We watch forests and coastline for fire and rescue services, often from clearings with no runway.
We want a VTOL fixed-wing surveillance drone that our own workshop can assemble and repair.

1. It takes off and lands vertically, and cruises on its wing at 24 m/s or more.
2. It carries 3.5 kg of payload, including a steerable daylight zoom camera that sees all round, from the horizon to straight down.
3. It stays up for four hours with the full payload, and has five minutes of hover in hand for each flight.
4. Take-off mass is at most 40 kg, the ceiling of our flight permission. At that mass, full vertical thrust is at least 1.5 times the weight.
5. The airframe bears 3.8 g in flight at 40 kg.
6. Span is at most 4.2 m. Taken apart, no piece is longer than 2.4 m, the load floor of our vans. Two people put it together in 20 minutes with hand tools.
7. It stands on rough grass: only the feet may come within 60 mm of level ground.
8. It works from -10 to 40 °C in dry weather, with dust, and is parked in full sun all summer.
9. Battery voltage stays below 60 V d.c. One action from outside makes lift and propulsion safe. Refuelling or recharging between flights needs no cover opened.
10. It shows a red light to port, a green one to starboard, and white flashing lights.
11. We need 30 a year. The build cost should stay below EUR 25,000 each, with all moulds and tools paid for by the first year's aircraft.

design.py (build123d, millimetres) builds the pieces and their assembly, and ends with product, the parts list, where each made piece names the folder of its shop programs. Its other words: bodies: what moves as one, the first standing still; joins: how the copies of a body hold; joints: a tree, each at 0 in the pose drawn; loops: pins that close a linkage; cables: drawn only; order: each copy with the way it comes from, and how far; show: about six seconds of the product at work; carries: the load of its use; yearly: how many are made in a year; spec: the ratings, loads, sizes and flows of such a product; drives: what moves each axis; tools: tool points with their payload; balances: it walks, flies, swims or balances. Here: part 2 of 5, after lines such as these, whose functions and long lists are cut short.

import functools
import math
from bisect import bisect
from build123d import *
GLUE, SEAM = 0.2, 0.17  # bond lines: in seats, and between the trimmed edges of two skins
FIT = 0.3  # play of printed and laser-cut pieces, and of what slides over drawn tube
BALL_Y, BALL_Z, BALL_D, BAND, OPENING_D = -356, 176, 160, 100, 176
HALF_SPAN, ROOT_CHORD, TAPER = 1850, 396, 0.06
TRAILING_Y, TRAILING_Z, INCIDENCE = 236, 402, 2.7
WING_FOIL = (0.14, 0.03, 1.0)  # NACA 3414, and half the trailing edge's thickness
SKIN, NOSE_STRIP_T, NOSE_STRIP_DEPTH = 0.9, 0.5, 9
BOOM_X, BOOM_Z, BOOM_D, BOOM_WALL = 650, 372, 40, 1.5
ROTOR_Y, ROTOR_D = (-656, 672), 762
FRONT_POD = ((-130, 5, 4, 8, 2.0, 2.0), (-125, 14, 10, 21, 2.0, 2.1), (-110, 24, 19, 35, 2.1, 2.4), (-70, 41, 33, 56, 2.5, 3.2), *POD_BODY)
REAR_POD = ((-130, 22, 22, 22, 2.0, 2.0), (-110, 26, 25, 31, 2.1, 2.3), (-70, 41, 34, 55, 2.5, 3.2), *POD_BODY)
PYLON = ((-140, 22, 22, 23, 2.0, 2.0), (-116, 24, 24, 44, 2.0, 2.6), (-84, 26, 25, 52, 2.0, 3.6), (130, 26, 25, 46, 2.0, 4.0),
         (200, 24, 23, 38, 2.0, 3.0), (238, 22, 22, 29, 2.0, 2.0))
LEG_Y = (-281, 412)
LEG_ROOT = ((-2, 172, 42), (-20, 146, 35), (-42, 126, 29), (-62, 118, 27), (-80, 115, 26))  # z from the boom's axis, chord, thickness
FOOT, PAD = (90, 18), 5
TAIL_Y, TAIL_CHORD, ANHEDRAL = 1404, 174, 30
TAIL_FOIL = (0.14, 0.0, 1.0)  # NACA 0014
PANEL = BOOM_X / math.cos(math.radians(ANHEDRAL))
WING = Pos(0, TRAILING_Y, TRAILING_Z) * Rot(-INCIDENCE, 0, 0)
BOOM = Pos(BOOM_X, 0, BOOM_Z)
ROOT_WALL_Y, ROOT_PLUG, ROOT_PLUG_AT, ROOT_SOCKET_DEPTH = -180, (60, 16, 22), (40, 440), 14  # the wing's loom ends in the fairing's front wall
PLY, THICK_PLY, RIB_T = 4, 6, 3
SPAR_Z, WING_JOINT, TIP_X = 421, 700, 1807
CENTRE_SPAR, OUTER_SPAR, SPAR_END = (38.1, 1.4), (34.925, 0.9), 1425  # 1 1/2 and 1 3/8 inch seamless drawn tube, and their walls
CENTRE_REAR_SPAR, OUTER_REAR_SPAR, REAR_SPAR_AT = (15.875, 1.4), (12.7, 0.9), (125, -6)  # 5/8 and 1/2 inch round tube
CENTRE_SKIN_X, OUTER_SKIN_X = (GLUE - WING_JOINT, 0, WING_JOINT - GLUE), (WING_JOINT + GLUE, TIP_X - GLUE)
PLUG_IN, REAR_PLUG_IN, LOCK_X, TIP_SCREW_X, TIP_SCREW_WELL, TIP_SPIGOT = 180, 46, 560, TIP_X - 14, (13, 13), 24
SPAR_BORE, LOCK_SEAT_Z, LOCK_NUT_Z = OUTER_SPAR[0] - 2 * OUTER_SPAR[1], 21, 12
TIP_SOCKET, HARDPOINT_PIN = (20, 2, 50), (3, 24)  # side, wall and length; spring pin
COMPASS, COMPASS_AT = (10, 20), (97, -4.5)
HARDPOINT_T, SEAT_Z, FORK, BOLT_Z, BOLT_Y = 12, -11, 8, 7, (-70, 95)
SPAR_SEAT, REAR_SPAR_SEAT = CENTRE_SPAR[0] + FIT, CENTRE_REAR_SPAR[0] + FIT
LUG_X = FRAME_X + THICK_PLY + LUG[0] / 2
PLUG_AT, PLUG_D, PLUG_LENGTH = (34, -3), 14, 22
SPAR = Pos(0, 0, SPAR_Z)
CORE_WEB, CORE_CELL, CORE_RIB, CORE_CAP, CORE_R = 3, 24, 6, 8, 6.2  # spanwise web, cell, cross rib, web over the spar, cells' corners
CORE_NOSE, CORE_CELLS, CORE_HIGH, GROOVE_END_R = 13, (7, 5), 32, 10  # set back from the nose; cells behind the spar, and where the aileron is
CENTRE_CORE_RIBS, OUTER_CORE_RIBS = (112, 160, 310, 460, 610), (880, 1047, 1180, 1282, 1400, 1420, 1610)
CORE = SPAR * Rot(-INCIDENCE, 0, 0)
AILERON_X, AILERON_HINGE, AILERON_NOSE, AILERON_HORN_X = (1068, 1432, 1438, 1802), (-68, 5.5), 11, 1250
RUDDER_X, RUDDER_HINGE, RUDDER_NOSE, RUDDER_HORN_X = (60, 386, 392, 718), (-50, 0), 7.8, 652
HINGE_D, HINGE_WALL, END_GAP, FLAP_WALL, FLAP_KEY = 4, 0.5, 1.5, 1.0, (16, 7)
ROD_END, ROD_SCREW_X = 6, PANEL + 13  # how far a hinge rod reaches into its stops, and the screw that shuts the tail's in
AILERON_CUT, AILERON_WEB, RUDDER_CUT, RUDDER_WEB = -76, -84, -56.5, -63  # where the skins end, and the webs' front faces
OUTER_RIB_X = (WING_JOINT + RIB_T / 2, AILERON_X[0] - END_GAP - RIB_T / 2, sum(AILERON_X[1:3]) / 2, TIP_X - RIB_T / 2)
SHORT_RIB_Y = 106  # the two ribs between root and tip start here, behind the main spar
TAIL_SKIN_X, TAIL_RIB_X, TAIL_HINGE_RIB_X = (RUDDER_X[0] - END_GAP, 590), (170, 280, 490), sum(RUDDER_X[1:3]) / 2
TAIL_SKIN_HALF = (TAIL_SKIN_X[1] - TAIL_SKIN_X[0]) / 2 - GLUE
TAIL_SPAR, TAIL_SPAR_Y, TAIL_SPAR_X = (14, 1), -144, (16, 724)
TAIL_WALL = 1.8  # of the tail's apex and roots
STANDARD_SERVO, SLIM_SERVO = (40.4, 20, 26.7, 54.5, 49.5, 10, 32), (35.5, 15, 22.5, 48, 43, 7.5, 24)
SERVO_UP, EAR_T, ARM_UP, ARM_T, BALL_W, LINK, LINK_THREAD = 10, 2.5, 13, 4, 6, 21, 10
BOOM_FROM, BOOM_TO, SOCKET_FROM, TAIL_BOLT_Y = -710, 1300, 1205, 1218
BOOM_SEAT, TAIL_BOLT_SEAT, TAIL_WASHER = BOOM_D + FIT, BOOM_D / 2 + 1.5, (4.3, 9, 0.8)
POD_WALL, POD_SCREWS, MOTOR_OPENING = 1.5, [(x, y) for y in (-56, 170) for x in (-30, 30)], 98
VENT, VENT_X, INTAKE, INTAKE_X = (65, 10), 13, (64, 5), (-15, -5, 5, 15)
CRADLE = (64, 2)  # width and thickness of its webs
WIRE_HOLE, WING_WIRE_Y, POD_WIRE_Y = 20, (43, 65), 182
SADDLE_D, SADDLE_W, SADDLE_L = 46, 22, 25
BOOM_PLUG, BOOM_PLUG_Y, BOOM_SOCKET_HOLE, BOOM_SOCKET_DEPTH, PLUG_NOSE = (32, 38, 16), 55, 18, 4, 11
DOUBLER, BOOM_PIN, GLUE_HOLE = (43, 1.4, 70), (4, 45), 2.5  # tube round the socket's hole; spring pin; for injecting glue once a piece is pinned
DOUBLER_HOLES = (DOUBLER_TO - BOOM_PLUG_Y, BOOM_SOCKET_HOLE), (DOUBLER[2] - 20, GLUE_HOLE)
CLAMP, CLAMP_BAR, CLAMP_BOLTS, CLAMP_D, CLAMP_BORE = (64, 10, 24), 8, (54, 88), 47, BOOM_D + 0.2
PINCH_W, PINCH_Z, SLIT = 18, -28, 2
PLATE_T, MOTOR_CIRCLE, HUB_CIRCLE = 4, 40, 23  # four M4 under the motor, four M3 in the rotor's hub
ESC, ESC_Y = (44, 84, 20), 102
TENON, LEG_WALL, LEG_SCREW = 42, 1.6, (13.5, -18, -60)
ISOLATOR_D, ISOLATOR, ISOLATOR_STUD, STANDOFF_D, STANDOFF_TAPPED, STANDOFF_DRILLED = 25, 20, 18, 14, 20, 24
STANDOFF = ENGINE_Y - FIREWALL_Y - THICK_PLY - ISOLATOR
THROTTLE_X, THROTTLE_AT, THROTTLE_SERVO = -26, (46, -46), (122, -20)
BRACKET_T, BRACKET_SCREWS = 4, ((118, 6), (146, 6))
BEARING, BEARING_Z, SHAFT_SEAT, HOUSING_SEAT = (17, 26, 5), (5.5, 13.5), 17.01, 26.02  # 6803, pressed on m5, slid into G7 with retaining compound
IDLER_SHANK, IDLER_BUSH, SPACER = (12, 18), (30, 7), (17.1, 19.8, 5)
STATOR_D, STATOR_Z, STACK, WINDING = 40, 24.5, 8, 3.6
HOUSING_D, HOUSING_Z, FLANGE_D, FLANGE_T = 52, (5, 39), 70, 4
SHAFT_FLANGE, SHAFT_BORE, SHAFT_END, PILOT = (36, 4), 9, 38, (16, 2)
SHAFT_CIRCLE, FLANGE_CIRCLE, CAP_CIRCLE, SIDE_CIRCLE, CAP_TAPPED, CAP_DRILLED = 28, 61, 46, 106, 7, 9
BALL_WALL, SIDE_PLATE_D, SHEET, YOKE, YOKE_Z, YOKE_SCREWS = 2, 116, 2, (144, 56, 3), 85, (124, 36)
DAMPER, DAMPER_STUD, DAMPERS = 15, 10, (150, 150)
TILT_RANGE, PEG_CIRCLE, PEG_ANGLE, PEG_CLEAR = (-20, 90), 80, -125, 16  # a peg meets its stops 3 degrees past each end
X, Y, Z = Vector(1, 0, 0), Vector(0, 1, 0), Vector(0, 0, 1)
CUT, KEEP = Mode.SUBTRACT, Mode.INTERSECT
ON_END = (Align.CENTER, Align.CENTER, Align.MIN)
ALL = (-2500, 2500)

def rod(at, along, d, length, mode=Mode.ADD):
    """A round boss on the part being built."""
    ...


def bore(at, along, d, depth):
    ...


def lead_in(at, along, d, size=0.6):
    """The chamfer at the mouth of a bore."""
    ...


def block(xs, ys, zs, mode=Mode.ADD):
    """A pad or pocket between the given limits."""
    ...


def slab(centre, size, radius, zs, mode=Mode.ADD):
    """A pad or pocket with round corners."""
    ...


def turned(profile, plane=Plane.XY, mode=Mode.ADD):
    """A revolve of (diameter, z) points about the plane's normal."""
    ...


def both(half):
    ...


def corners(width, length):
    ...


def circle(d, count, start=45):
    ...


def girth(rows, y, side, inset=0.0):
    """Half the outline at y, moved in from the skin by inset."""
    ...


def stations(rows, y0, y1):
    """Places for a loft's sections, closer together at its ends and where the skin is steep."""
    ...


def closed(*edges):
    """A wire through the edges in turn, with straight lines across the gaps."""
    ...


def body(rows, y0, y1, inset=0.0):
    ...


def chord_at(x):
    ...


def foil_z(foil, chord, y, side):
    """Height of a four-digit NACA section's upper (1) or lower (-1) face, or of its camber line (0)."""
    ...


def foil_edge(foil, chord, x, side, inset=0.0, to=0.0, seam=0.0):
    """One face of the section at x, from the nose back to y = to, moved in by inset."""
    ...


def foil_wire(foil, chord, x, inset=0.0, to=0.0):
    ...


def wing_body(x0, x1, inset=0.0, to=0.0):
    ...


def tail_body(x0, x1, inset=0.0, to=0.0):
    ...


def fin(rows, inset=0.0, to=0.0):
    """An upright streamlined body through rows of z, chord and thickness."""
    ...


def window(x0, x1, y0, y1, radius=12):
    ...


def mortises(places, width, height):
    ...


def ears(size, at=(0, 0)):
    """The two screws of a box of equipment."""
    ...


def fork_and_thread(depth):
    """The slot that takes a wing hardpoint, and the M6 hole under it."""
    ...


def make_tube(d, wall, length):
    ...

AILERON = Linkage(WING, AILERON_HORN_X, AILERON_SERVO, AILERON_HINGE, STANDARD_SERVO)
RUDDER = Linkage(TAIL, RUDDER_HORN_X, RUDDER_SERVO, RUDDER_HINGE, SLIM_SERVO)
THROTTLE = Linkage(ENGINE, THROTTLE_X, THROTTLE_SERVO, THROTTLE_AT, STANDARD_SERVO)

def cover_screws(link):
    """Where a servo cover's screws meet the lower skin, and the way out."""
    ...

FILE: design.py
def servo_cover(link, surface):
    """Flush in the lower skin; the servo is screwed to its two lugs and comes out with it."""
    x0, x1 = link.bay[0][0] - 20, link.bay[0][1] + 20
    length, width, _, span = link.servo[:4]
    with BuildPart() as cover:
        slab(link.centre, [s - 2 * FIT for s in link.cover], 5, (-30, 0))
        add(surface(x0, x1, SKIN + GLUE, -20), mode=CUT)
        for s in (-1, 1):
            ear = link.middle + s * (length / 2 + FIT), link.middle + s * (span / 2 + 1)
            block((link.ears_x - 8, link.ears_x), ear, (-30, link.axle.Z + width / 2 - 0.5))
            block((link.bay[0][0] + 1, link.bay[0][1] - 1), ear, (-30, link.axle.Z - width / 2))  # rib under the lug
        add(surface(x0, x1), mode=KEEP)
        slab((link.x - 3, link.axle.Y), (ARM_T + 10, link.arm - 2), 2, (-30, 0), CUT)
        for p in link.ear_holes:
            bore(p, -X, 2.3, 8)
        for at, out in cover_screws(link):
            bore(at + out, -out, 2.6, 4)
    return cover.part


@functools.cache
def make_port_wing_servo_cover():
    return servo_cover(AILERON, wing_body)


@functools.cache
def make_port_tail_servo_cover():
    return servo_cover(RUDDER, tail_body)


@functools.cache
def make_port_servo_frame():
    x0, x1 = AILERON.bay[0][0] - 30, AILERON.bay[0][1] + 30
    with BuildPart() as frame:
        slab(AILERON.centre, [s + 16 for s in AILERON.cover], 8, (-30, 0))
        add(wing_body(x0, x1, SKIN + 2.5, -40), mode=CUT)
        for at, out in cover_screws(AILERON):
            rod(at, -out, 7, 8)
            bore(at + out, -out, 1.7, 10)
        add(wing_body(x0, x1, SKIN + GLUE, -20), mode=KEEP)
        block(*AILERON.bay, ALL, CUT)
    return frame.part


def flap_section(x, hinge, nose, inset=0.0):
    """A round nose about the hinge, and straight flanks to the trailing edge."""
    chord, r = math.hypot(*hinge), nose - inset
    tail = chord - inset * chord / (nose - 1)
    lean = math.asin((r - 1) / tail)
    with BuildSketch(Plane.YZ.offset(x)) as section:
        with BuildLine():
            top, bottom = ((r * math.sin(lean), s * r * math.cos(lean)) for s in (1, -1))
            ThreePointArc(top, (-r, 0), bottom)
            Polyline(bottom, (tail, -1), (tail, 1), top)
        make_face()
    return section.sketch


def droop(hinge):
    return math.degrees(math.atan2(hinge[1], -hinge[0]))


def flap(xs, hinge, nose, horn=None, arm=0):
    """Half a control surface, hollow, about its hinge. The plain half has a tongue that is bonded into the half with the horn."""
    half, gap, key, high = (xs[1] - xs[0]) / 2, xs[2] - xs[1], (nose - 2, nose - 2 + FLAP_KEY[0]), FLAP_KEY[1] / 2
    with BuildPart() as surface:
        extrude(flap_section(-half, hinge, nose), 2 * half)
        for x in (8 - half, 0.5):
            extrude(flap_section(x, hinge, nose, FLAP_WALL), half - 8.5, mode=CUT)
        if horn is None:
            block((-half, 1), key, both(high), CUT)  # lets the powder out
            block((half, half + gap + 8), key, both(high))
        else:
            eye = Vector(0, -arm).rotate(Axis.Z, droop(hinge))
            with BuildSketch(Plane.YZ.offset(horn)):  # the horn runs on as a rib through the hollow
                Polygon((eye.X - 4.5, eye.Y), (eye.X + 4.5, eye.Y - 1), (30, 0), (2, 0), align=None)
                with Locations(eye):
                    Circle(5.5)
                    Circle(2, mode=CUT)  # M3 insert
                add(Plane.YZ.to_local_coords(flap_section(0, hinge, nose, FLAP_WALL / 2)))
            extrude(amount=ARM_T / 2, both=True)
            for run in ((-half, horn - ARM_T), (horn + ARM_T, half)):
                block(run, (key[0] - FIT / 2, key[1] + FIT / 2), both(high + FIT / 2), CUT)
        bore((-half, 0, 0), X, HINGE_D + FIT, 2 * half)
        for s in (-1, 1):
            lead_in((s * half, 0, 0), X * -s, HINGE_D + FIT)
    return surface.part


def make_inner_aileron():
    return flap(AILERON_X, AILERON_HINGE, AILERON_NOSE, AILERON_HORN_X - sum(AILERON_X[:2]) / 2, AILERON.arm)


def make_outer_aileron():
    return flap(AILERON_X, AILERON_HINGE, AILERON_NOSE)


@functools.cache
def make_port_lower_ruddervator():
    return flap(RUDDER_X, RUDDER_HINGE, RUDDER_NOSE, RUDDER_HORN_X - sum(RUDDER_X[2:]) / 2, RUDDER.arm)


def make_upper_ruddervator():
    return flap(RUDDER_X, RUDDER_HINGE, RUDDER_NOSE)


ROD_STOP_X = OUTER_RIB_X[1] - RIB_T / 2
AILERON_ROD, RUDDER_ROD = (ROD_STOP_X - ROD_END, TIP_X + ROD_END), (TAIL_SKIN_X[0] - ROD_END - 2, round(ROD_SCREW_X) - 9)


def make_hinge_rod(xs):
    """It lies between two stops, and is drawn out to change the surface."""
    return make_tube(HINGE_D, HINGE_WALL, xs[1] - xs[0])


def make_rod_stop():
    with BuildPart() as stop:
        turned([(HINGE_D + FIT, 0), (14, 0), (14, 2), (9, 4), (9, ROD_END + 3), (0, ROD_END + 3), (0, ROD_END + 0.5), (HINGE_D + FIT, ROD_END + 0.5)])
    return stop.part


# ---------------------------------------------------------------- wing

def on_chord(y, z):
    """The chord-plane y of a point given from the main spar."""
    return (WING.inverse() * SPAR * Pos(0, y, z)).position.Y


# Openings in the skins: centre, size, corner radius
CENTRE_TOP_CUTS = ([((x, on_chord(y, 20)), (13, 13), 6.5) for half in (LUG_X, BOOM_X) for x in both(half) for y in BOLT_Y]
                   + [((x, on_chord(0, 28)), (10, 10), 5) for x in both(LOCK_X)]
                   + [((x, on_chord(BOOM_PLUG_Y - 1, 26)), (56, 46), 10) for x in both(ROOT_PLUG_AT[0])])
CENTRE_BOTTOM_CUTS = ([((x, on_chord(y, -20)), (SADDLE_W + 3, SADDLE_L + 5), 4) for half in (LUG_X, BOOM_X) for x in both(half) for y in BOLT_Y]
                      + [((x, on_chord(BOOM_PLUG_Y, -22)), (BOOM_PLUG[0] + 4, BOOM_PLUG[1] + 4), 4) for x in both(BOOM_X)])

# An outer bottom skin lies on its tool with the leading edge level and the trailing edge raised
ON_TOOL = Pos(0, -ROOT_CHORD) * Location((0, 0, 0), (1, TAPER, 0), -5) * Pos(0, ROOT_CHORD)


def on_tool(x, y):
    return (ON_TOOL * Pos(x, y, foil_z(WING_FOIL, chord_at(x), y, -1))).position


TOP_BAY_CORNER, BAY_RADIUS = Vector(AILERON_X[0] - END_GAP, AILERON_CUT), 3.5
BOTTOM_BAY_CORNER = on_tool(TOP_BAY_CORNER.X, TOP_BAY_CORNER.Y)
OUTER_TOP_CUTS = [((TIP_SCREW_X, on_chord(0, 0)), (10, 10), 5)]
OUTER_BOTTOM_CUTS = [(tuple(on_tool(*AILERON.centre))[:2], AILERON.cover, 5)]


def skin_section(foil, chord, x, side, to=0.0):
    return closed(foil_edge(foil, chord, x, side, 0, to, SEAM), foil_edge(foil, chord, x, side, SKIN, to, SEAM).reversed())


def wing_skin(xs, side, cuts, bay=None, lying=Pos()):
    with BuildPart() as skin:
        add(Solid.make_loft([skin_section(WING_FOIL, chord_at(x), x, side).moved(lying) for x in xs], ruled=True))
        if lying is ON_TOOL:
            block((xs[0] + GLUE, xs[-1] - GLUE), ALL, (-SEAM, -100), KEEP)
        for centre, size, radius in cuts:
            if 2 * radius == size[0]:
                bore((*centre, -50), Z, size[0], 100)
            else:
                slab(centre, size, radius, both(50), CUT)
        if bay is not None:
            slab((bay.X + 500, bay.Y + 100), (1000, 200), BAY_RADIUS, both(50), CUT)
    return skin.part


def make_centre_top_skin():
    return wing_skin(CENTRE_SKIN_X, 1, CENTRE_TOP_CUTS)


def make_centre_bottom_skin():
    return wing_skin(CENTRE_SKIN_X, -1, CENTRE_BOTTOM_CUTS)


@functools.cache
def make_port_top_skin():
    return wing_skin(OUTER_SKIN_X, 1, OUTER_TOP_CUTS, TOP_BAY_CORNER)


@functools.cache
def make_port_bottom_skin():
    return wing_skin(OUTER_SKIN_X, -1, OUTER_BOTTOM_CUTS, BOTTOM_BAY_CORNER, ON_TOOL)


NOSE_STRIP_X = {"centre": (1, WING_JOINT - RIB_T - 1), "outer": (WING_JOINT + RIB_T + 3, TIP_X - RIB_T)}  # along the leading edge
TAIL_STRIP_X = TAIL_SKIN_X[0] + 13, TAIL_SKIN_X[1] - 13
WING_NOSE, TAIL_NOSE = (Plane((0, -chord, 0), (1, taper, 0), (taper, -1, 0)).offset(-SKIN - NOSE_STRIP_DEPTH).location for chord, taper in ((ROOT_CHORD, TAPER), (TAIL_CHORD, 0)))


def nose_edge(foil, x, inset):
    """Round the inside of the leading edge at x, lying nose up."""
    chord, frame, to = (ROOT_CHORD - TAPER * x, WING_NOSE, 0) if foil is WING_FOIL else (TAIL_CHORD, TAIL_NOSE, RUDDER_CUT)
    upper, lower = (foil_edge(foil, chord, x, side, SKIN + SEAM + inset, to) for side in (1, -1))
    runs = (1.5, 3, 5, 7.5, 10, 13, 16)
    points = [upper @ (s / upper.length) for s in runs[::-1]] + [upper @ 0] + [lower @ (s / lower.length) for s in runs]
    return Edge.make_spline(points, parameters=[*(-s for s in runs[::-1]), 0, *runs]).moved(frame.inverse())


@functools.cache
def make_nose_strip(foil, xs):
    """Both skins lap it by 9 behind their seam"""
    with BuildPart() as strip:
        add(Solid.make_loft([closed(nose_edge(foil, x, 0), nose_edge(foil, x, NOSE_STRIP_T).reversed()) for x in (xs[0] - 6, xs[1] + 6)], ruled=True))
        block(xs, ALL, (0, 50), KEEP)
    return strip.part


def make_tail_nose_strip():
    return make_nose_strip(TAIL_FOIL, TAIL_STRIP_X)


OUTER_SPAR_X, OUTER_REAR_SPAR_X = (WING_JOINT - PLUG_IN, SPAR_END), (WING_JOINT - REAR_PLUG_IN, OUTER_RIB_X[1] + 11)
CORE_END = RIB_T + GLUE / 2 + CORE_RIB / 2
CORE_RIBS = {"centre": sorted((0, *(x for half in (*CENTRE_CORE_RIBS, WING_JOINT - CORE_END) for x in both(half)))),
             "outer": (WING_JOINT + CORE_END, *OUTER_CORE_RIBS, TIP_X - CORE_END)}
CORE_GROOVE = {"centre": (CENTRE_SPAR[0] + FIT, -WING_JOINT - 20, WING_JOINT + 20), "outer": (OUTER_SPAR[0] + FIT, WING_JOINT - 20, SPAR_END + GROOVE_END_R + 1)}


def cell_y(k):
    """The middle of the k-th cell behind the main spar."""
    return (CORE_CAP + CORE_CELL) / 2 + k * (CORE_CELL + CORE_WEB)


def core_front(x):
    return CORE_NOSE - chord_at(x) - on_chord(0, 0)


def core_outline(panel):
    x0, x1, step = CORE_RIBS[panel][0] - CORE_RIB / 2, CORE_RIBS[panel][-1] + CORE_RIB / 2, OUTER_CORE_RIBS[1] + CORE_RIB / 2
    wide, narrow = (cell_y(count) - CORE_CELL / 2 for count in CORE_CELLS)
    with BuildSketch(mode=Mode.PRIVATE) as outline:
        if panel == "centre":
            Polygon(*((x, core_front(x)) for x in (x0, 0, x1)), (x1, wide), (x0, wide), align=None)
        else:
            Polygon(*((x, core_front(x)) for x in (x0, x1)), (x1, narrow), (step, narrow), (step, wide), (x0, wide), align=None)
            fillet(outline.vertices().sort_by_distance((step, narrow, 0))[0], CORE_R)
    return outline.sketch


def core_bays(panel):
    return [(a + CORE_RIB / 2, b - CORE_RIB / 2) for a, b in zip(CORE_RIBS[panel], CORE_RIBS[panel][1:]) if b - a > CORE_CELL]


def rear_cells(panel):
    """Centre and size of each."""
    return [(((x0 + x1) / 2, cell_y(k)), (x1 - x0, CORE_CELL)) for x0, x1 in core_bays(panel) for k in range(CORE_CELLS[x0 > OUTER_CORE_RIBS[1]])]


def front_cells(panel):
    """Ahead of the spar they taper with the wing."""
    cells = []
    for xs in core_bays(panel):
        widths = [-CORE_CAP / 2 - core_front(x) for x in xs]
        count = math.ceil(max(widths) / (CORE_CELL + CORE_WEB))
        for k in range(count):
            front, back = ([(x, web - CORE_CAP / 2 - n * w / count) for x, w in zip(xs, widths)] for n, web in ((k + 1, CORE_WEB), (k, 0)))
            cell = Face(Wire.make_polygon(front + back[::-1]))
            cells.append(cell.fillet_2d(CORE_R, cell.vertices()))
    return cells


def core_ways(panel, side):
    """Pockets in the parting face for cables, rear spar and fittings: centre, size, depth."""
    ends, rear = (CORE_RIBS[panel][0], CORE_RIBS[panel][-1]), math.hypot(*REAR_SPAR_AT)
    middle, length = sum(ends) / 2, ends[1] - ends[0] + 30
    ways = [((middle, cell_y(1)), (length, CORE_CELL - 1), 6, 7)]
    if panel == "centre":
        ways += [((0, cell_y(2)), (length, CORE_CELL - 1), 6, 7), ((0, rear), (length, REAR_SPAR_SEAT), 8, 8.2)]
        for s in (-1, 1):
            ways += [((s * x, 26), (HARDPOINT_T + 2, 236), CORE_HIGH, CORE_HIGH) for x in (LUG_X, BOOM_X)]
            ways += [((s * x, y), (SADDLE_W + 6, SADDLE_L + 7), 3, CORE_HIGH) for x in (LUG_X, BOOM_X) for y in BOLT_Y]
            ways += [((s * BOOM_X, BOOM_PLUG_Y), (BOOM_PLUG[0] + 4, BOOM_PLUG[1] + 6), 9, CORE_HIGH), ((s * LOCK_X, 0), (22, 22), CORE_HIGH, 0),
                     ((s * WING_JOINT, PLUG_AT[0]), (2 * PLUG_LENGTH + 14, PLUG_D + 6), 7, 10)]
    else:
        ways += [((sum(OUTER_REAR_SPAR_X) / 2, rear), (OUTER_REAR_SPAR_X[1] - OUTER_REAR_SPAR_X[0], OUTER_REAR_SPAR[0] + FIT), 6.4, 6.6),
                 ((WING_JOINT, PLUG_AT[0]), (2 * PLUG_LENGTH + 14, PLUG_D + 6), 7, 10),
                 ((AILERON.centre[0], AILERON.centre[1] - on_chord(0, 0)), [s + 19 for s in AILERON.cover], 0, CORE_HIGH),
                 ((AILERON.centre[0], AILERON.centre[1] - on_chord(0, 0)), (AILERON.cover[0] - 16, AILERON.cover[1]), 12, 0),
                 (((AILERON_HORN_X + TIP_X + 10) / 2, cell_y(3)), (TIP_X + 10 - AILERON_HORN_X, 14), 6, 7),
                 ((TIP_SCREW_X, 0), TIP_SCREW_WELL, CORE_HIGH, 0),  # for the tip's screw and its driver
                 ((TIP_X, 0), (2 * TIP_SOCKET[2] + 14, TIP_SOCKET[0] + FIT), *[(TIP_SOCKET[0] + FIT) / 2] * 2)]
        ways += [((x, SHORT_RIB_Y + 20), (13, 48), CORE_HIGH, CORE_HIGH) for x in OUTER_RIB_X[1:3]]
    return [(centre, size, depths[side < 0]) for centre, size, *depths in ways if depths[side < 0]]


def core_sections(panel):
    xs = (0, WING_JOINT) if panel == "centre" else (WING_JOINT, TIP_X)
    return [[foil_edge(WING_FOIL, chord_at(x), x, side, SKIN + SEAM).moved(CORE.inverse() * WING) for side in (1, -1)] for x in xs]


@functools.cache
def make_core(panel, side):
    """Rigid foam, bonded to the skin, the spars and its other half, so that no strip of skin is free over more than a cell's width."""
    cells, (d, x0, x1) = [cell for cell in front_cells(panel) if cell.center().X > 0], CORE_GROOVE[panel]
    with BuildPart() as core:
        with BuildSketch(Plane.XY.offset(side * GLUE / 4)):
            add(core_outline(panel))
            split(bisect_by=Plane.YZ)
            add(cells, mode=CUT)
            for centre, size in rear_cells(panel):
                if centre[0] > 0:
                    with Locations(centre):
                        RectangleRounded(*size, CORE_R, mode=CUT)
        extrude(amount=CORE_HIGH, dir=Z * side)
        with BuildPart(mode=CUT) as groove:
            rod((x0, 0, 0), X, d, x1 - x0)
            fillet(groove.edges().filter_by(GeomType.CIRCLE), GROOVE_END_R)
        for centre, size, depth in core_ways(panel, side):
            if centre[0] >= 0:
                slab(centre, size, CORE_R, both(depth + (depth == CORE_HIGH)), CUT)
        add(Solid.make_loft([closed(upper, lower.reversed()) for upper, lower in core_sections(panel)], ruled=True), mode=KEEP)
        if panel == "centre":
            mirror(about=Plane.YZ)
    return core.part


def make_centre_top_core():
    return make_core("centre", 1)


def make_centre_bottom_core():
    return make_core("centre", -1)


def make_centre_spar():
    with BuildPart() as spar:
        add(make_tube(*CENTRE_SPAR, 2 * WING_JOINT))
        for x in both(LOCK_X):
            bore((0, 0, WING_JOINT + x), Y, 4.5, 20)
    return spar.part


def make_outer_spar():
    with BuildPart() as spar:
        add(make_tube(*OUTER_SPAR, OUTER_SPAR_X[1] - OUTER_SPAR_X[0]))
        bore((0, 0, LOCK_X - OUTER_SPAR_X[0]), Y, 4.5, 20)
    return spar.part


def make_spar_plug():
    """Bonded in the outer spar's root: its nose leads the spar in, and its post holds the spar bolt's nut."""
    bolt, d, nose = LOCK_X - OUTER_SPAR_X[0], SPAR_BORE - FIT, OUTER_SPAR[0] - FIT
    with BuildPart() as plug:
        turned([(0, -8), (nose - 4, -8), (nose, 0), (d, 0), (d, bolt + 8), (d - 1, bolt + 9), (0, bolt + 9)])
        with BuildPart(mode=CUT):
            rod((0, 0, -5), Z, d - 3, bolt + 14)
            bore((0, -d, bolt), Y, 13, 2 * d)
        with BuildSketch(Plane((0, LOCK_NUT_Z, bolt), Z, -Y)):
            RegularPolygon((7 + FIT) / 2, 6, major_radius=False)
        extrude(amount=d, mode=CUT)
        bore((0, 0, bolt), Y, 5, 20)
    return plug.part


def make_bolt_seat():
    """Bonded on the centre spar, it gives the spar bolt's head a flat."""
    with BuildPart() as seat:
        slab((0, 0), (16, 16), 4, (LOCK_SEAT_Z - 5, LOCK_SEAT_Z))
        bore((-10, 0, 0), X, CENTRE_SPAR[0] + GLUE, 20)
        bore((0, 0, 0), Z, 4.5, LOCK_SEAT_Z)
    return seat.part


def make_tip_socket():
    """Bonded in the tip rib and between the cores."""
    side, wall, length = TIP_SOCKET
    with BuildPart() as tube:
        with BuildSketch():
            Rectangle(side, side)
            Rectangle(side - 2 * wall, side - 2 * wall, mode=CUT)
        extrude(amount=-length)
        bore((0, 0, TIP_SCREW_X - TIP_X), Y, 3.4, side)
    return tube.part


def make_centre_rear_spar():
    """Its pin holes set the hardpoints' places along the span."""
    with BuildPart() as spar:
        add(make_tube(*CENTRE_REAR_SPAR, 2 * WING_JOINT))
        for x in both(LUG_X) + both(BOOM_X):
            bore((0, -10, WING_JOINT + x), Y, HARDPOINT_PIN[0], 20)
    return spar.part


def make_outer_rear_spar():
    return make_tube(*OUTER_REAR_SPAR, OUTER_REAR_SPAR_X[1] - OUTER_REAR_SPAR_X[0])


def hinge_tongue(web, hinge, height):
    """A rib's tongue, which reaches through the web and carries the hinge rod."""
    with Locations(((web - 10 + hinge[0]) / 2, hinge[1])):
        SlotCenterToCenter(hinge[0] - web + 10, height)


def make_wing_rib(x):
    outer, in_bay = x > WING_JOINT, x > AILERON_X[0]
    chord_plane = Pos(TRAILING_Y, TRAILING_Z - SPAR_Z) * Rot(0, 0, -INCIDENCE)
    outline = Face(foil_wire(WING_FOIL, chord_at(x + RIB_T / 2), 0, SKIN + GLUE / 2, AILERON_WEB if in_bay else -20))
    with BuildPart() as rib:
        with BuildSketch(Plane.YZ):
            with Locations(chord_plane):
                add(Plane.YZ.to_local_coords(outline))
                if in_bay:
                    hinge_tongue(AILERON_WEB, AILERON_HINGE, 14)
                if x in OUTER_RIB_X[1:]:
                    with Locations(AILERON_HINGE):
                        Circle((HINGE_D + FIT) / 2, mode=CUT)
            if not in_bay:
                with Locations(REAR_SPAR_AT):
                    Circle(((OUTER_REAR_SPAR if outer else CENTRE_REAR_SPAR)[0] + GLUE) / 2, mode=CUT)
            if abs(x - WING_JOINT) < RIB_T:
                Circle(((OUTER_SPAR if outer else CENTRE_SPAR)[0] + GLUE) / 2, mode=CUT)
                window(TRAILING_Y - chord_at(x) + 36, -30, -8, 12, 9)
                with Locations(PLUG_AT):
                    Circle((PLUG_D + GLUE) / 2, mode=CUT)
            elif x == OUTER_RIB_X[-1]:
                Rectangle(*[TIP_SOCKET[0] + FIT] * 2, rotation=-INCIDENCE, mode=CUT)
                window(22, 84, -11, 6, 6)  # cable way
                with Locations(COMPASS_AT):
                    Circle((COMPASS[0] + GLUE) / 2, mode=CUT)
            else:
                Rectangle(2 * SHORT_RIB_Y, 100, mode=CUT)
        extrude(amount=RIB_T / 2, both=True)
    return rib.part


def web(foil, chords, xs, y, tongue_at, tongue_height):
    """Closes the skins ahead of a control surface."""
    with BuildPart() as strip:
        with BuildSketch():
            low, high = ([(x, foil_z(foil, c, y + RIB_T, side) - side * (SKIN + GLUE / 2)) for x, c in zip(xs, chords)] for side in (-1, 1))
            Polygon(*low, *high[::-1], align=None)
            mortises([tongue_at], RIB_T, tongue_height)
        extrude(amount=RIB_T / 2, both=True)
    return strip.part


def make_aileron_web():
    xs = OUTER_RIB_X[1] + RIB_T / 2, OUTER_RIB_X[3] - RIB_T / 2
    return web(WING_FOIL, [chord_at(x) for x in xs], xs, AILERON_WEB, (OUTER_RIB_X[2], AILERON_HINGE[1]), 14)


ARCH_Z = BOOM_Z + DOUBLER[0] / 2 + 2 * BOOM_PLUG[2] + 0.5 - SPAR_Z


def hardpoint_outline():
    front, rear, seat, low, heel = *BOLT_Y, SADDLE_L / 2 + 2.5, -21.4, BOLT_Z - HARDPOINT_PIN[1]
    with BuildSketch() as outline:
        Polygon((front - seat, SEAT_Z), (-26, SEAT_Z), (-10, low), (10, low), (23, -10), (26, ARCH_Z), (rear - seat - 2, ARCH_Z), (rear - seat, SEAT_Z), (rear + seat, SEAT_Z),
                (rear + seat + 5, heel), (137, heel), (137, BOLT_Z), (rear - 8, BOLT_Z), (rear - seat - 1, 17), (15, 23), (-15, 23),
                (front + 12, BOLT_Z), (front - seat, BOLT_Z), align=None)
        fillet(outline.vertices(), 3.5)
    return outline.sketch


def make_hardpoint():
    """Pinned on the rear spar and bonded on both; a wing lug or boom saddle is bolted into each of its two seats."""
    with BuildPart() as rib:
        with BuildSketch(Plane.YZ):
            add(hardpoint_outline())
            Circle(SPAR_SEAT / 2, mode=CUT)
            with Locations(REAR_SPAR_AT):
                Circle(REAR_SPAR_SEAT / 2, mode=CUT)
        extrude(amount=HARDPOINT_T / 2, both=True)
        for y in BOLT_Y:
            bore((0, y, SEAT_Z), Z, 6.6, BOLT_Z - SEAT_Z)
        bore((0, REAR_SPAR_AT[0], BOLT_Z), -Z, *HARDPOINT_PIN)
    return rib.part


LAMPS = ((-204, 7), (-146, 8))  # position light and strobe on the tip's end face


@functools.cache
def make_port_wing_tip():
    thick, camber, edge = WING_FOIL
    rows = ((TIP_X, 1, 0), (TIP_X + 18, 0.98, 0), (HALF_SPAN - 9, 0.82, 1), (HALF_SPAN, 0.5, 4))  # x, share of the thickness, nose set back
    with BuildPart() as tip:
        add(Solid.make_loft([foil_wire((thick * share, camber, edge), chord_at(x) - back, x) for x, share, back in rows]))
        add(Solid.make_loft([foil_wire((thick * max(share, 0.58), camber, edge), chord_at(x) - back, min(max(x, TIP_X + 1.5), HALF_SPAN - 3), 1.3, -30)
                             for x, share, back in rows], ruled=True), mode=CUT)
        with BuildPart(mode=Mode.PRIVATE) as spigot:  # screwed into the tip socket
            side = both((TIP_SOCKET[0] - FIT) / 2 - TIP_SOCKET[1])
            block((TIP_X - TIP_SPIGOT, TIP_X + 1), side, side)
            chamfer(spigot.edges().group_by(Axis.X)[0], 1)
            bore((TIP_SCREW_X, 0, 0), Z, 2.3, 20)
        add(spigot.part.moved(WING.inverse() * CORE))
        rod((TIP_X, *AILERON_HINGE), X, 9, ROD_END + 3)  # the hinge rod's outer stop
        bore((TIP_X, *AILERON_HINGE), X, HINGE_D + 2 * FIT, ROD_END + 0.5)
        block((TIP_X, TIP_X + 2), (-214, -130), (-2, 17), CUT)  # way for the lamps' leads
        for y, z in LAMPS:
            bore((HALF_SPAN, y, z), -X, 8 + GLUE, 5)
    return tip.part


# ---------------------------------------------------------------- tail

def make_tail_skin():
    with BuildPart() as skin:
        extrude(Face(skin_section(TAIL_FOIL, TAIL_CHORD, -TAIL_SKIN_HALF, 1, RUDDER_CUT)), 2 * TAIL_SKIN_HALF, dir=X)
    return skin.part


def make_tail_rib(hinged=False):
    with BuildPart() as rib:
        with BuildSketch(Plane.YZ):
            add(Plane.YZ.to_local_coords(Face(foil_wire(TAIL_FOIL, TAIL_CHORD, 0, SKIN + GLUE / 2, RUDDER_WEB))))
            with Locations((TAIL_SPAR_Y, 0)):
                Circle((TAIL_SPAR[0] + GLUE) / 2, mode=CUT)
            window(-128, -84, -5, 5, 4)
            with Locations((-TAIL_CHORD, 0)):
                Rectangle(2 * (NOSE_STRIP_DEPTH + 2), 40, mode=CUT)
            if hinged:
                hinge_tongue(RUDDER_WEB, RUDDER_HINGE, 10)
                with Locations(RUDDER_HINGE):
                    Circle((HINGE_D + FIT) / 2, mode=CUT)
        extrude(amount=RIB_T / 2, both=True)
    return rib.part


def make_tail_web():
    return web(TAIL_FOIL, [TAIL_CHORD] * 2, TAIL_SKIN_X, RUDDER_WEB, (TAIL_HINGE_RIB_X, 0), 10)


def make_tail_spar():
    return make_tube(*TAIL_SPAR, TAIL_SPAR_X[1] - TAIL_SPAR_X[0])


def apex_half():
    end = TAIL_SKIN_X[0]
    with BuildPart() as half:
        add(tail_body(-20, end))
        add(tail_body(end, end + 12, SKIN + GLUE / 2, RUDDER_WEB - 1))
        add(tail_body(-20, end - 3, TAIL_WALL, -16), mode=CUT)
        rod((end, *RUDDER_HINGE), -X, 10, 12)
        rod((-20, TAIL_SPAR_Y, 0), X, TAIL_SPAR[0] + 7, end + 20)
        block((0, end + 12), (-130, -78), both(6.5), CUT)
        block((-20, 10), (TAIL_SPAR_Y - 14, TAIL_SPAR_Y + 18), both(3), CUT)  # lets the powder out
        bore((TAIL_SPAR_X[0], TAIL_SPAR_Y, 0), X, TAIL_SPAR[0] + FIT, 100)
        lead_in((end + 12, TAIL_SPAR_Y, 0), -X, TAIL_SPAR[0] + FIT)
        bore((RUDDER_ROD[0] - 0.5, *RUDDER_HINGE), X, HINGE_D + FIT, end)
        lead_in((end, *RUDDER_HINGE), -X, HINGE_D + FIT)
    return half.part


def make_tail_apex():
    with BuildPart() as apex:
        add(apex_half(), rotation=(0, ANHEDRAL, 0))
        block((0, 200), ALL, ALL, KEEP)
        mirror(about=Plane.YZ)
    return apex.part

@functools.cache
def make_port_tail_root():
    """The boom's socket and end cone, and the foot of the panel with its servo bay."""
    start, mouth, floor = TAIL_SKIN_X[1], SOCKET_FROM - TAIL_Y, BOOM_TO - TAIL_Y
    up, bolt = Z.rotate(Axis.Y, -ANHEDRAL), Vector(PANEL, TAIL_BOLT_Y - TAIL_Y, 0)
    with BuildPart() as root:
        add(tail_body(start, PANEL))
        block((start, RUDDER_X[3] + END_GAP), (RUDDER_WEB + RIB_T, 10), ALL, CUT)
        add(tail_body(start - 12, start, SKIN + GLUE / 2, RUDDER_WEB - 1))
        with BuildPart(mode=CUT):  # hollow, but for the servo bay's walls and the spar's sleeve
            add(tail_body(start + 3, TAIL_SPAR_X[1], TAIL_WALL, RUDDER_WEB))
            slab(RUDDER.centre, RUDDER.cover, 5, both(30), CUT)
            bore((start, TAIL_SPAR_Y, 0), X, TAIL_SPAR[0] + 5, 200)
            block(ALL, (TAIL_SPAR_Y - 1.5, TAIL_SPAR_Y + 1.5), ALL, CUT)
        with BuildSketch(Plane.XY.shift_origin((PANEL, 0, 0))):
            with BuildLine():
                r = BOOM_D / 2 + 2
                Polyline((3, 1), (0, 1), (0, mouth), (r - 0.5, mouth), (r, mouth + 4), (r, floor))
                TangentArc((r, floor), (3, 1), tangent=(0, 1))
            make_face()
        revolve(axis=Axis((PANEL, 0, 0), Y))
        bore((PANEL, mouth, 0), Y, BOOM_SEAT, floor - mouth)
        lead_in((PANEL, mouth, 0), Y, BOOM_SEAT, 0.4)
        turned([(0, 0), (PLUG_D + GLUE, 0), (PLUG_D + GLUE, 6), (38, 6), (34, 36), (26, 58), (12, 84), (0, 84)], Plane((PANEL, floor, 0), z_dir=Y), CUT)
        block((RUDDER.bay[0][1] - 1, PANEL), (floor + 24, floor + 36), both(4), CUT)  # way for the servo's lead
        block((RUDDER.ears_x - 20, RUDDER.bay[0][1]), (RUDDER.bay[1][1] - 1, floor + 36), both(4), CUT)
        bore(bolt - up * 30, up, 4.5, 60)
        for s in (-1, 1):
            bore(bolt + up * s * TAIL_BOLT_SEAT, up * s, TAIL_WASHER[1] + 1, 5)
        block(*RUDDER.bay, (-30, SLIM_SERVO[1] / 2 + FIT), CUT)
        with BuildPart(mode=CUT):  # the cover's recess
            slab(RUDDER.centre, RUDDER.cover, 5, (-30, 0))
            add(tail_body(start, PANEL, SKIN + GLUE, -20), mode=CUT)
        for at, out in cover_screws(RUDDER):
            bore(at, -out, 1.7, 8)
        slab((start - 6, RUDDER.centre[1] + 8), (24, 62), 3, both(6), CUT)
        bore((start - 12, TAIL_SPAR_Y - 16, 0), X, 9, 18)  # lets the powder out of the nose
        bore((TAIL_SPAR_X[1], TAIL_SPAR_Y, 0), -X, TAIL_SPAR[0] + FIT, 200)
        lead_in((start - 12, TAIL_SPAR_Y, 0), X, TAIL_SPAR[0] + FIT)
        rod((ROD_SCREW_X + 2, *RUDDER_HINGE), -X, 12, 32)  # the hinge rod goes in across the cone
        bore((ROD_SCREW_X, *RUDDER_HINGE), -X, HINGE_D + 0.1, 50)
        bore((ROD_SCREW_X, *RUDDER_HINGE), -X, 6, 9)  # for an M5 insert, through which the rod is drawn
        bore((ROD_SCREW_X, *RUDDER_HINGE), X, 10, 10)
    return root.part


# ---------------------------------------------------------------- booms, pods and legs

BOOM_WAYS = [(BOOM_PLUG_Y, BOOM_SOCKET_HOLE), *((y + POD_WIRE_Y, WIRE_HOLE) for y in ROTOR_Y)]
BOOM_PIN_Y = (*BOLT_Y, *LEG_Y, *(y + dy for y in ROTOR_Y for dy in both(CLAMP_BOLTS[1] / 2)))
SADDLE_UP = SPAR_Z + SEAT_Z - BOOM_Z
PLATE_Z = CLAMP[2]
MOTOR_Z = PLATE_Z + PLATE_T


def pin_hole(y=0, z=0, d=BOOM_PIN[0]):
    bore((-BOOM_D, y, z), X, d, 2 * BOOM_D)


def make_boom():
    """All its holes are drilled in one jig. Cross pins on the neutral axis set the place and angle of saddles, leg roots and motor collars."""
    with BuildPart() as boom:
        rod((0, BOOM_FROM, 0), Y, BOOM_D, BOOM_TO - BOOM_FROM)
        bore((0, BOOM_FROM, 0), Y, BOOM_D - 2 * BOOM_WALL, BOOM_TO - BOOM_FROM)
        for y, d in BOOM_WAYS:
            bore((0, y, 0), Z, d, BOOM_D)
        for y in BOOM_PIN_Y:
            pin_hole(y)
        bore((0, TAIL_BOLT_Y, -BOOM_D), Z, 4.5, 2 * BOOM_D)
    return boom.part


def make_boom_doubler():
    """Bonded round the boom where the loom enters it."""
    with BuildPart() as sleeve:
        add(make_tube(*DOUBLER))
        for z, d in DOUBLER_HOLES:
            bore((0, 0, z), Y, d, DOUBLER[0])
    return sleeve.part


def make_boom_bung():
    """Bonded in the boom's end. It carries the plug for the tail, and the tail bolt clamps through its post."""
    d, bolt = BOOM_D - 2 * BOOM_WALL - FIT, BOOM_TO - TAIL_BOLT_Y
    with BuildPart() as bung:
        rod((0, -d / 2 + 0.9, bolt), Y, 9, d - 1.8)
        turned([(PLUG_D + FIT, 0), (d, 0), (d, bolt + 8), (d - 1, bolt + 9), (d - 2.6, bolt + 9), (d - 2.6, 6), (PLUG_D + FIT, 6)])
        bore((0, -d, bolt), Y, 5, 2 * d)
    return bung.part


def saddle_outline():
    with BuildSketch() as outline:
        Circle(SADDLE_D / 2)
        Rectangle(SADDLE_W, SADDLE_UP + FORK, align=(Align.CENTER, Align.MIN))
        fillet([v for v in outline.vertices() if 1 < v.Y < SADDLE_UP], 8)
    return outline.sketch


def make_boom_saddle():
    """Its origin is the seat under the hardpoint."""
    with BuildPart() as saddle:
        extrude(Plane.XZ * Pos(0, -SADDLE_UP) * saddle_outline(), SADDLE_L / 2, both=True)
        bore((0, -SADDLE_L, -SADDLE_UP), Y, BOOM_SEAT, 2 * SADDLE_L)
        for s in (-1, 1):
            lead_in((0, s * SADDLE_L / 2, -SADDLE_UP), Y * -s, BOOM_SEAT, 0.5)
        fork_and_thread(SADDLE_UP)
        pin_hole(z=-SADDLE_UP)
        bore((0, SADDLE_L / 4, -SADDLE_UP), X, GLUE_HOLE, SADDLE_D)
    return saddle.part


@functools.cache
def make_port_pylon():
    y0, y1 = PYLON[0][0], PYLON[-1][0]
    with BuildPart() as pylon:
        add(body(PYLON, y0, y1))
        add(body(PYLON, y0 + 16, y1 - 20, 1.5), mode=CUT)
        add(wing_body(BOOM_X - 40, BOOM_X + 40, -GLUE, 8).moved(BOOM.inverse() * WING), mode=CUT)
        bore((0, y0, 0), Y, BOOM_SEAT, y1 - y0)
        for y in BOLT_Y:
            block(both(SADDLE_D / 2 + FIT), (y - SADDLE_L / 2 - FIT, y + SADDLE_L / 2 + FIT), (0, 60), CUT)
            pin_hole(y, d=BOOM_PIN[0] + 1)  # for the pin's drift and the glue's nozzle
            pin_hole(y + SADDLE_L / 4, d=GLUE_HOLE + 1)
    return pylon.part


def collar_outline():
    with BuildSketch() as outline:
        Circle(CLAMP_D / 2)
        with Locations((0, CLAMP[2] - CLAMP_BAR / 2)):
            RectangleRounded(CLAMP[0], CLAMP_BAR, 1)
        with Locations((0, PINCH_Z + 5)):
            RectangleRounded(PINCH_W, 20, 1)
        fillet([v for v in outline.vertices() if abs(math.hypot(v.X, v.Y) - CLAMP_D / 2) < 0.01 and abs(v.Y) > 1], 3.5)
    return outline.sketch


def make_motor_collar():
    """Slit at the bottom, where one screw draws it shut on the boom."""
    with BuildPart() as collar:
        extrude(Plane.XZ * collar_outline(), CLAMP[1] / 2, both=True)
        bore((0, -CLAMP[1], 0), Y, CLAMP_BORE, 2 * CLAMP[1])
        for s in (-1, 1):
            lead_in((0, s * CLAMP[1] / 2, 0), Y * -s, CLAMP_BORE, 0.5)
            bore((s * CLAMP_BOLTS[0] / 2, 0, CLAMP[2]), -Z, 4, CLAMP_BAR)
            bore((0, 0, PINCH_Z), X * s, 4.5 if s > 0 else 4, PINCH_W / 2)
        block(both(SLIT / 2), ALL, (-100, 0), CUT)
        pin_hole()
    return collar.part


def make_motor_plate():
    """Carries the motor, and draws the heat from the controller behind it. Its screws stand clear of the bell."""
    with BuildPart() as plate:
        with BuildSketch():
            RectangleRounded(CLAMP[0] + 2, CLAMP_BOLTS[1] + 14, 7)
            with Locations((0, 78)):
                RectangleRounded(ESC[0], 156, 6)
            Circle(10, mode=CUT)
            for places, d in ((circle(MOTOR_CIRCLE, 4), 4.5), (corners(*CLAMP_BOLTS), 4.5), (ears(ESC, (0, ESC_Y)), 3)):
                with Locations(places):
                    Circle(d / 2, mode=CUT)
        extrude(amount=PLATE_T)
    return plate.part


def pod_cradle(rows):
    """A seat on the boom, on a keel and two webs. These stand between the motor's collars and against its plate, which centres the pod on the bell"""
    width, thick = CRADLE
    face = (CLAMP_BOLTS[1] - CLAMP[1] - FIT) / 2
    with BuildPart(mode=Mode.PRIVATE) as cradle:
        rod((0, -face, 0), Y, BOOM_SEAT + 2 * POD_WALL, 2 * face)
        block(both(thick / 2), both(face), (-60, 0))
        for s in (-1, 1):
            block(both(width / 2), (s * face, s * (face - thick)), (-60, PLATE_Z))
        add(body(rows, -60, 60, POD_WALL / 2), mode=KEEP)
        block(both(BOOM_D / 2 + 2), ALL, (0, 100), CUT)
        bore((0, -60, 0), Y, BOOM_SEAT, 120)
    return cradle.part


def pod_half(rows, side):
    y0, y1 = rows[0][0], rows[-1][0]
    through = rows is REAR_POD
    with BuildPart() as pod:
        add(Solid.make_loft([closed(girth(rows, y, side)) for y in stations(rows, y0, y1)]))
        with BuildPart(mode=CUT):  # the room inside, less the screw pillars
            add(body(rows, y0 + 12, y1 - 14, POD_WALL))
            for x, y in POD_SCREWS:
                bore((x, y, -100), Z, 9 if side < 0 else 7, 200)
        bore((0, y0 if through else 200, 0), Y, BOOM_SEAT, 400)
        for x, y in POD_SCREWS:
            bore((x, y, -side), Z * side, 3.4 if side < 0 else 2.3, 14)
        if side > 0:
            bore((0, 0, MOTOR_Z), Z, MOTOR_OPENING, 60)
            with BuildSketch(Plane.XY.offset(MOTOR_Z)):  # the rotor blows in here, along the controller's fins and out of the slots below
                with Locations([(x, ESC_Y + 12) for x in INTAKE_X]):
                    SlotOverall(*INTAKE, rotation=90)
            extrude(amount=60, mode=CUT)
        else:
            add(pod_cradle(rows))
            for x, y in POD_SCREWS:
                bore((x, y, -4), -Z, 6.5, 60)
            for y in both(CLAMP_BOLTS[1] / 2):
                bore((0, y, PINCH_Z), X, 6, 60)  # for a key to the pinch screws, on the port face
            with BuildSketch(Plane.XY.offset(-30)):
                with Locations([(x, 0) for x in both(VENT_X)]):
                    SlotOverall(*VENT, rotation=90)
            extrude(amount=-30, mode=CUT)
    return pod.part


def make_front_pod_top():
    return pod_half(FRONT_POD, 1)


def make_front_pod_bottom():
    return pod_half(FRONT_POD, -1)


def make_rear_pod_top():
    return pod_half(REAR_POD, 1)


def make_rear_pod_bottom():
    return pod_half(REAR_POD, -1)


LEG_TOP = LEG_ROOT[-1]
LEG_BLADE = (LEG_TOP, (PAD - BOOM_Z, *FOOT))


def tenon(inset, below=0, above=0):
    return fin(((LEG_TOP[0] - below, *LEG_TOP[1:]), (LEG_TOP[0] + TENON + above, *LEG_TOP[1:])), inset, -0.2 - inset / LEG_TOP[1])


def make_leg_root():
    half, (x, y, z) = LEG_ROOT[0][1] / 2 + 3, LEG_SCREW
    with BuildPart() as root:
        add(fin(LEG_ROOT))
        turned([(0, -half), (BOOM_D + 2, -half), (BOOM_D + 3.6, 8 - half), (BOOM_D + 3.6, half - 8), (BOOM_D + 2, half), (0, half)], Plane.XZ)
        rod((-BOOM_PIN[1] / 2, 0, 0), X, 10, BOOM_PIN[1])  # bosses for the pin
        bore((0, -half, 0), Y, BOOM_SEAT, 2 * half)
        pin_hole()
        for s in (-1, 1):
            bore((0, s * half / 2, 0), Z, GLUE_HOLE, BOOM_D)
        add(tenon(2.3, 1, 14), mode=CUT)  # socket
        bore((-20, y, z), X, 3.4, 40)
        for s in (-1, 1):
            bore((s * x, y, z), X * s, 6.5, 10)  # a spot face, which leaves the whole wall under the screw's head
    return root.part


def make_leg():
    x, y, z = LEG_SCREW
    with BuildPart() as leg:
        add(fin(LEG_BLADE))
        add(tenon(2.5))
        add(fin(((LEG_TOP[0] - 4, *LEG_TOP[1:]), (LEG_BLADE[1][0] + 3, *FOOT)), LEG_WALL, -0.1), mode=CUT)  # hollow
        for centre, size in (((0, y + 23), (9, 34)), ((0, y - 15), (12, 18))):
            slab(centre, size, 4, (LEG_TOP[0] - 6, 0), CUT)
        bore((-20, y, z), X, 2.3, 40)
    return leg.part


def make_foot_pad():
    with BuildPart() as pad:
        extrude(Face(foil_wire((FOOT[1] / FOOT[0], 0, 1.0), FOOT[0], 0, 0, -3).moved(Pos(0, FOOT[0] / 2, 0) * Rot(0, 90, 0))), PAD, dir=Z)
    return pad.part


# ---------------------------------------------------------------- engine mounting

def make_engine_standoff():
    """M6 on the isolator's stud, M5 for the engine, and a cross hole for a tommy bar and the safety wire."""
    with BuildPart() as post:
        Cylinder(STANDOFF_D / 2, STANDOFF, align=ON_END)
        chamfer(post.edges().filter_by(GeomType.CIRCLE), 0.5)
        for end, d, core in ((Plane.XY, 6, 5), (Plane((0, 0, STANDOFF), z_dir=-Z), 5, 4.2)):
            turned([(0, 0), (d, 0), (d, STANDOFF_TAPPED), (core, STANDOFF_TAPPED), (core, STANDOFF_DRILLED), (0, STANDOFF_DRILLED + 0.3 * core)], end, CUT)
        bore((-STANDOFF_D, 0, STANDOFF / 2), X, 4, 2 * STANDOFF_D)
    return post.part


def make_throttle_bracket():
    y, z = THROTTLE.middle, THROTTLE_SERVO[1]
    with BuildPart() as bracket:
        with BuildSketch(Plane.YZ):
            with Locations((y, z + 9)):
                RectangleRounded(62, 48, 4)
            with Locations((y, z)):
                Rectangle(STANDARD_SERVO[0] + 2 * FIT, STANDARD_SERVO[1] + 2 * FIT, mode=CUT)
            with Locations([(p.Y, p.Z) for p in THROTTLE.ear_holes]):
                Circle(1.5, mode=CUT)  # M3
            with Locations(*BRACKET_SCREWS):
                Circle(2.25, mode=CUT)
        extrude(amount=-BRACKET_T)
    return bracket.part


# ---------------------------------------------------------------- camera turret

SPACER_Z = BEARING_Z[1] + BEARING[2]
CLIP_Z = SPACER_Z + SPACER[2]
TILT_DRIVE_X = -(BAND / 2 - SHEET + HOUSING_Z[0])
CHEEK_X = BAND / 2 + 1
CAMERA_SCREWS = [(y, 0) for y in (-44, -22)]
HOUSING_OUTSIDE = [(FLANGE_D, HOUSING_Z[0]), (FLANGE_D, HOUSING_Z[0] + FLANGE_T), (HOUSING_D, HOUSING_Z[0] + FLANGE_T), (HOUSING_D, HOUSING_Z[1] - 0.5), (HOUSING_D - 1, HOUSING_Z[1])]
HOUSING_INSIDE = [(STATOR_D + 1, HOUSING_Z[1]), (STATOR_D + 0.05, HOUSING_Z[1] - 0.5), (STATOR_D + 0.05, STATOR_Z), (STATOR_D - 2, STATOR_Z), (STATOR_D - 2, SPACER_Z),
                  (BEARING[1] + 1, SPACER_Z), (HOUSING_SEAT, SPACER_Z - 0.5), (HOUSING_SEAT, BEARING_Z[1]), (BEARING[1] - 2, BEARING_Z[1]),
                  (BEARING[1] - 2, BEARING_Z[0] + BEARING[2]), (HOUSING_SEAT, BEARING_Z[0] + BEARING[2]), (HOUSING_SEAT, BEARING_Z[0]), (BEARING[1] + 1, HOUSING_Z[0])]
SHAFT_OUTSIDE = [(PILOT[0] - 1, -PILOT[1]), (PILOT[0], 0.5 - PILOT[1]), (PILOT[0], 0), (SHAFT_FLANGE[0], 0), SHAFT_FLANGE, (19.5, SHAFT_FLANGE[1]), (19.5, BEARING_Z[0]),
                 (SHAFT_SEAT, BEARING_Z[0]), (SHAFT_SEAT, SPACER_Z + 1), (BEARING[0] - 0.04, SPACER_Z + 2), (BEARING[0] - 0.04, SHAFT_END - 0.5), (BEARING[0] - 1, SHAFT_END)]
IDLER_PIN = [(IDLER_SHANK[0] - 1, -IDLER_SHANK[1]), (IDLER_SHANK[0], 0.5 - IDLER_SHANK[1]), (IDLER_SHANK[0], 0), (19.5, 0), (19.5, 1), (SHAFT_SEAT, 1), (SHAFT_SEAT, 6.5), (BEARING[0] - 1, 7)]
BUSH_INSIDE = [(BEARING[1] + 0.6, 0), (HOUSING_SEAT, -0.3), (HOUSING_SEAT, -BEARING[2]), (BEARING[1] - 2, -BEARING[2]), (BEARING[1] - 2, -IDLER_BUSH[1])]
GROOVE = (16.2, 1.1)  # DIN 471 for a shaft of 17


def make_drive_housing():
    with BuildPart() as housing:
        turned(HOUSING_OUTSIDE + HOUSING_INSIDE)
        for x, y in circle(FLANGE_CIRCLE, 4):
            bore((x, y, HOUSING_Z[0]), Z, 3, FLANGE_T)
        for x, y in circle(CAP_CIRCLE, 3, 90):
            bore((x, y, HOUSING_Z[1]), -Z, 2.5, CAP_TAPPED)
            bore((x, y, HOUSING_Z[1]), -Z, 2.05, CAP_DRILLED)
    return housing.part


def make_drive_shaft():
    with BuildPart() as shaft:
        turned([(SHAFT_BORE, -PILOT[1]), *SHAFT_OUTSIDE, (SHAFT_BORE, SHAFT_END)])
        turned([(GROOVE[0], CLIP_Z), (20, CLIP_Z), (20, CLIP_Z + GROOVE[1]), (GROOVE[0], CLIP_Z + GROOVE[1])], mode=CUT)
        for x, y in circle(SHAFT_CIRCLE, 4):
            bore((x, y, 0), Z, 3, SHAFT_FLANGE[1])
    return shaft.part


def make_drive_cap():
    """Clamps the drive's board; on the pan drive it carries the slip ring."""
    with BuildPart() as cap:
        turned([(40, 0), (HOUSING_D, 0), (HOUSING_D, 5), (26, 5), (26, 12), (22 + GLUE, 12), (22 + GLUE, 3), (40, 3)])
        for x, y in circle(CAP_CIRCLE, 3, 90):
            bore((x, y, 0), Z, 2.9, 5)
    return cap.part


def make_turret_plate():
    with BuildPart() as plate:
        with BuildSketch():
            Circle(FLANGE_D / 2 + 8)
            for angle in (45, 135):
                SlotCenterToCenter(math.hypot(*DAMPERS), 22, rotation=angle)
            Circle((HOUSING_D + FIT) / 2, mode=CUT)
            for places, d in ((corners(*DAMPERS), 4.5), (circle(FLANGE_CIRCLE, 4), 3.4)):
                with Locations(places):
                    Circle(d / 2, mode=CUT)
        extrude(amount=SHEET)
    return plate.part


def make_yoke():
    with BuildPart() as yoke:
        with BuildSketch():
            RectangleRounded(*YOKE[:2], 8)
            Circle((PILOT[0] + GLUE) / 2, mode=CUT)
            with Locations(corners(*YOKE_SCREWS) + circle(SHAFT_CIRCLE, 4)):
                Circle(1.7, mode=CUT)
        extrude(amount=YOKE[2])
    return yoke.part


def cheek(side):
    """One arm of the yoke, with the cap of the ball that stays still."""
    Sphere(BALL_D / 2, rotation=(0, 90 * side, 0))
    slab((0, 0), YOKE[:2], 8, (24, YOKE_Z))
    block((side * CHEEK_X, side * BALL_D), ALL, ALL, KEEP)
    with BuildPart() as room:
        Sphere(BALL_D / 2 - 2.5, rotation=(0, 90 * side, 0))
        bore((0, 0, 0), X * side, SHAFT_FLANGE[0] + 4 if side < 0 else 19.5, BALL_D)
        if side > 0:  # two stops, so that the leads can't be wound up by hand
            for end, past in zip(TILT_RANGE, both(PEG_CLEAR)):
                bore((0, *circle(PEG_CIRCLE, 1, PEG_ANGLE + end + past)[0]), X, 10, BALL_D)
    add(room.part, mode=CUT)
    block((0, side * (YOKE[0] / 2 - 2.5)), both(12), (34, YOKE_Z), CUT)  # cable way
    for y in both(YOKE_SCREWS[1] / 2):
        bore((side * YOKE_SCREWS[0] / 2, y, YOKE_Z), -Z, 2.3, 13)


def make_drive_cheek():
    with BuildPart() as arm:
        cheek(-1)
        bore((TILT_DRIVE_X, 0, 0), X, SHAFT_FLANGE[0] + FIT, 10)
        bore((TILT_DRIVE_X, 0, 0), -X, PILOT[0] + GLUE, 20)
        block((TILT_DRIVE_X - 20, TILT_DRIVE_X - 3), both(4), (0, 24), CUT)
        for y, z in circle(SHAFT_CIRCLE, 4):
            bore((TILT_DRIVE_X, y, z), -X, 3.4, 30)
            bore((TILT_DRIVE_X - 16, y, z), -X, 6.2, 30)
    return arm.part


def make_idler_cheek():
    with BuildPart() as arm:
        cheek(1)
        bore((CHEEK_X, 0, 0), X, IDLER_SHANK[0] + GLUE, IDLER_SHANK[1] + 1)
        lead_in((CHEEK_X, 0, 0), X, IDLER_SHANK[0] + GLUE)
        for y, z in CAMERA_SCREWS:
            bore((CHEEK_X, y, z), X, 6.5, 30)  # a key reaches the camera's screws when it looks level
    return arm.part


def make_idler_bush():
    """Bonded in the ball; it gives the idler's bearing a turned seat."""
    with BuildPart() as bush:
        turned([(IDLER_BUSH[0], -IDLER_BUSH[1]), (IDLER_BUSH[0], 0), *BUSH_INSIDE])
    return bush.part


def make_idler_pin():
    with BuildPart() as pin:
        turned([(0, IDLER_PIN[0][1]), *IDLER_PIN, (0, IDLER_PIN[-1][1])])
    return pin.part
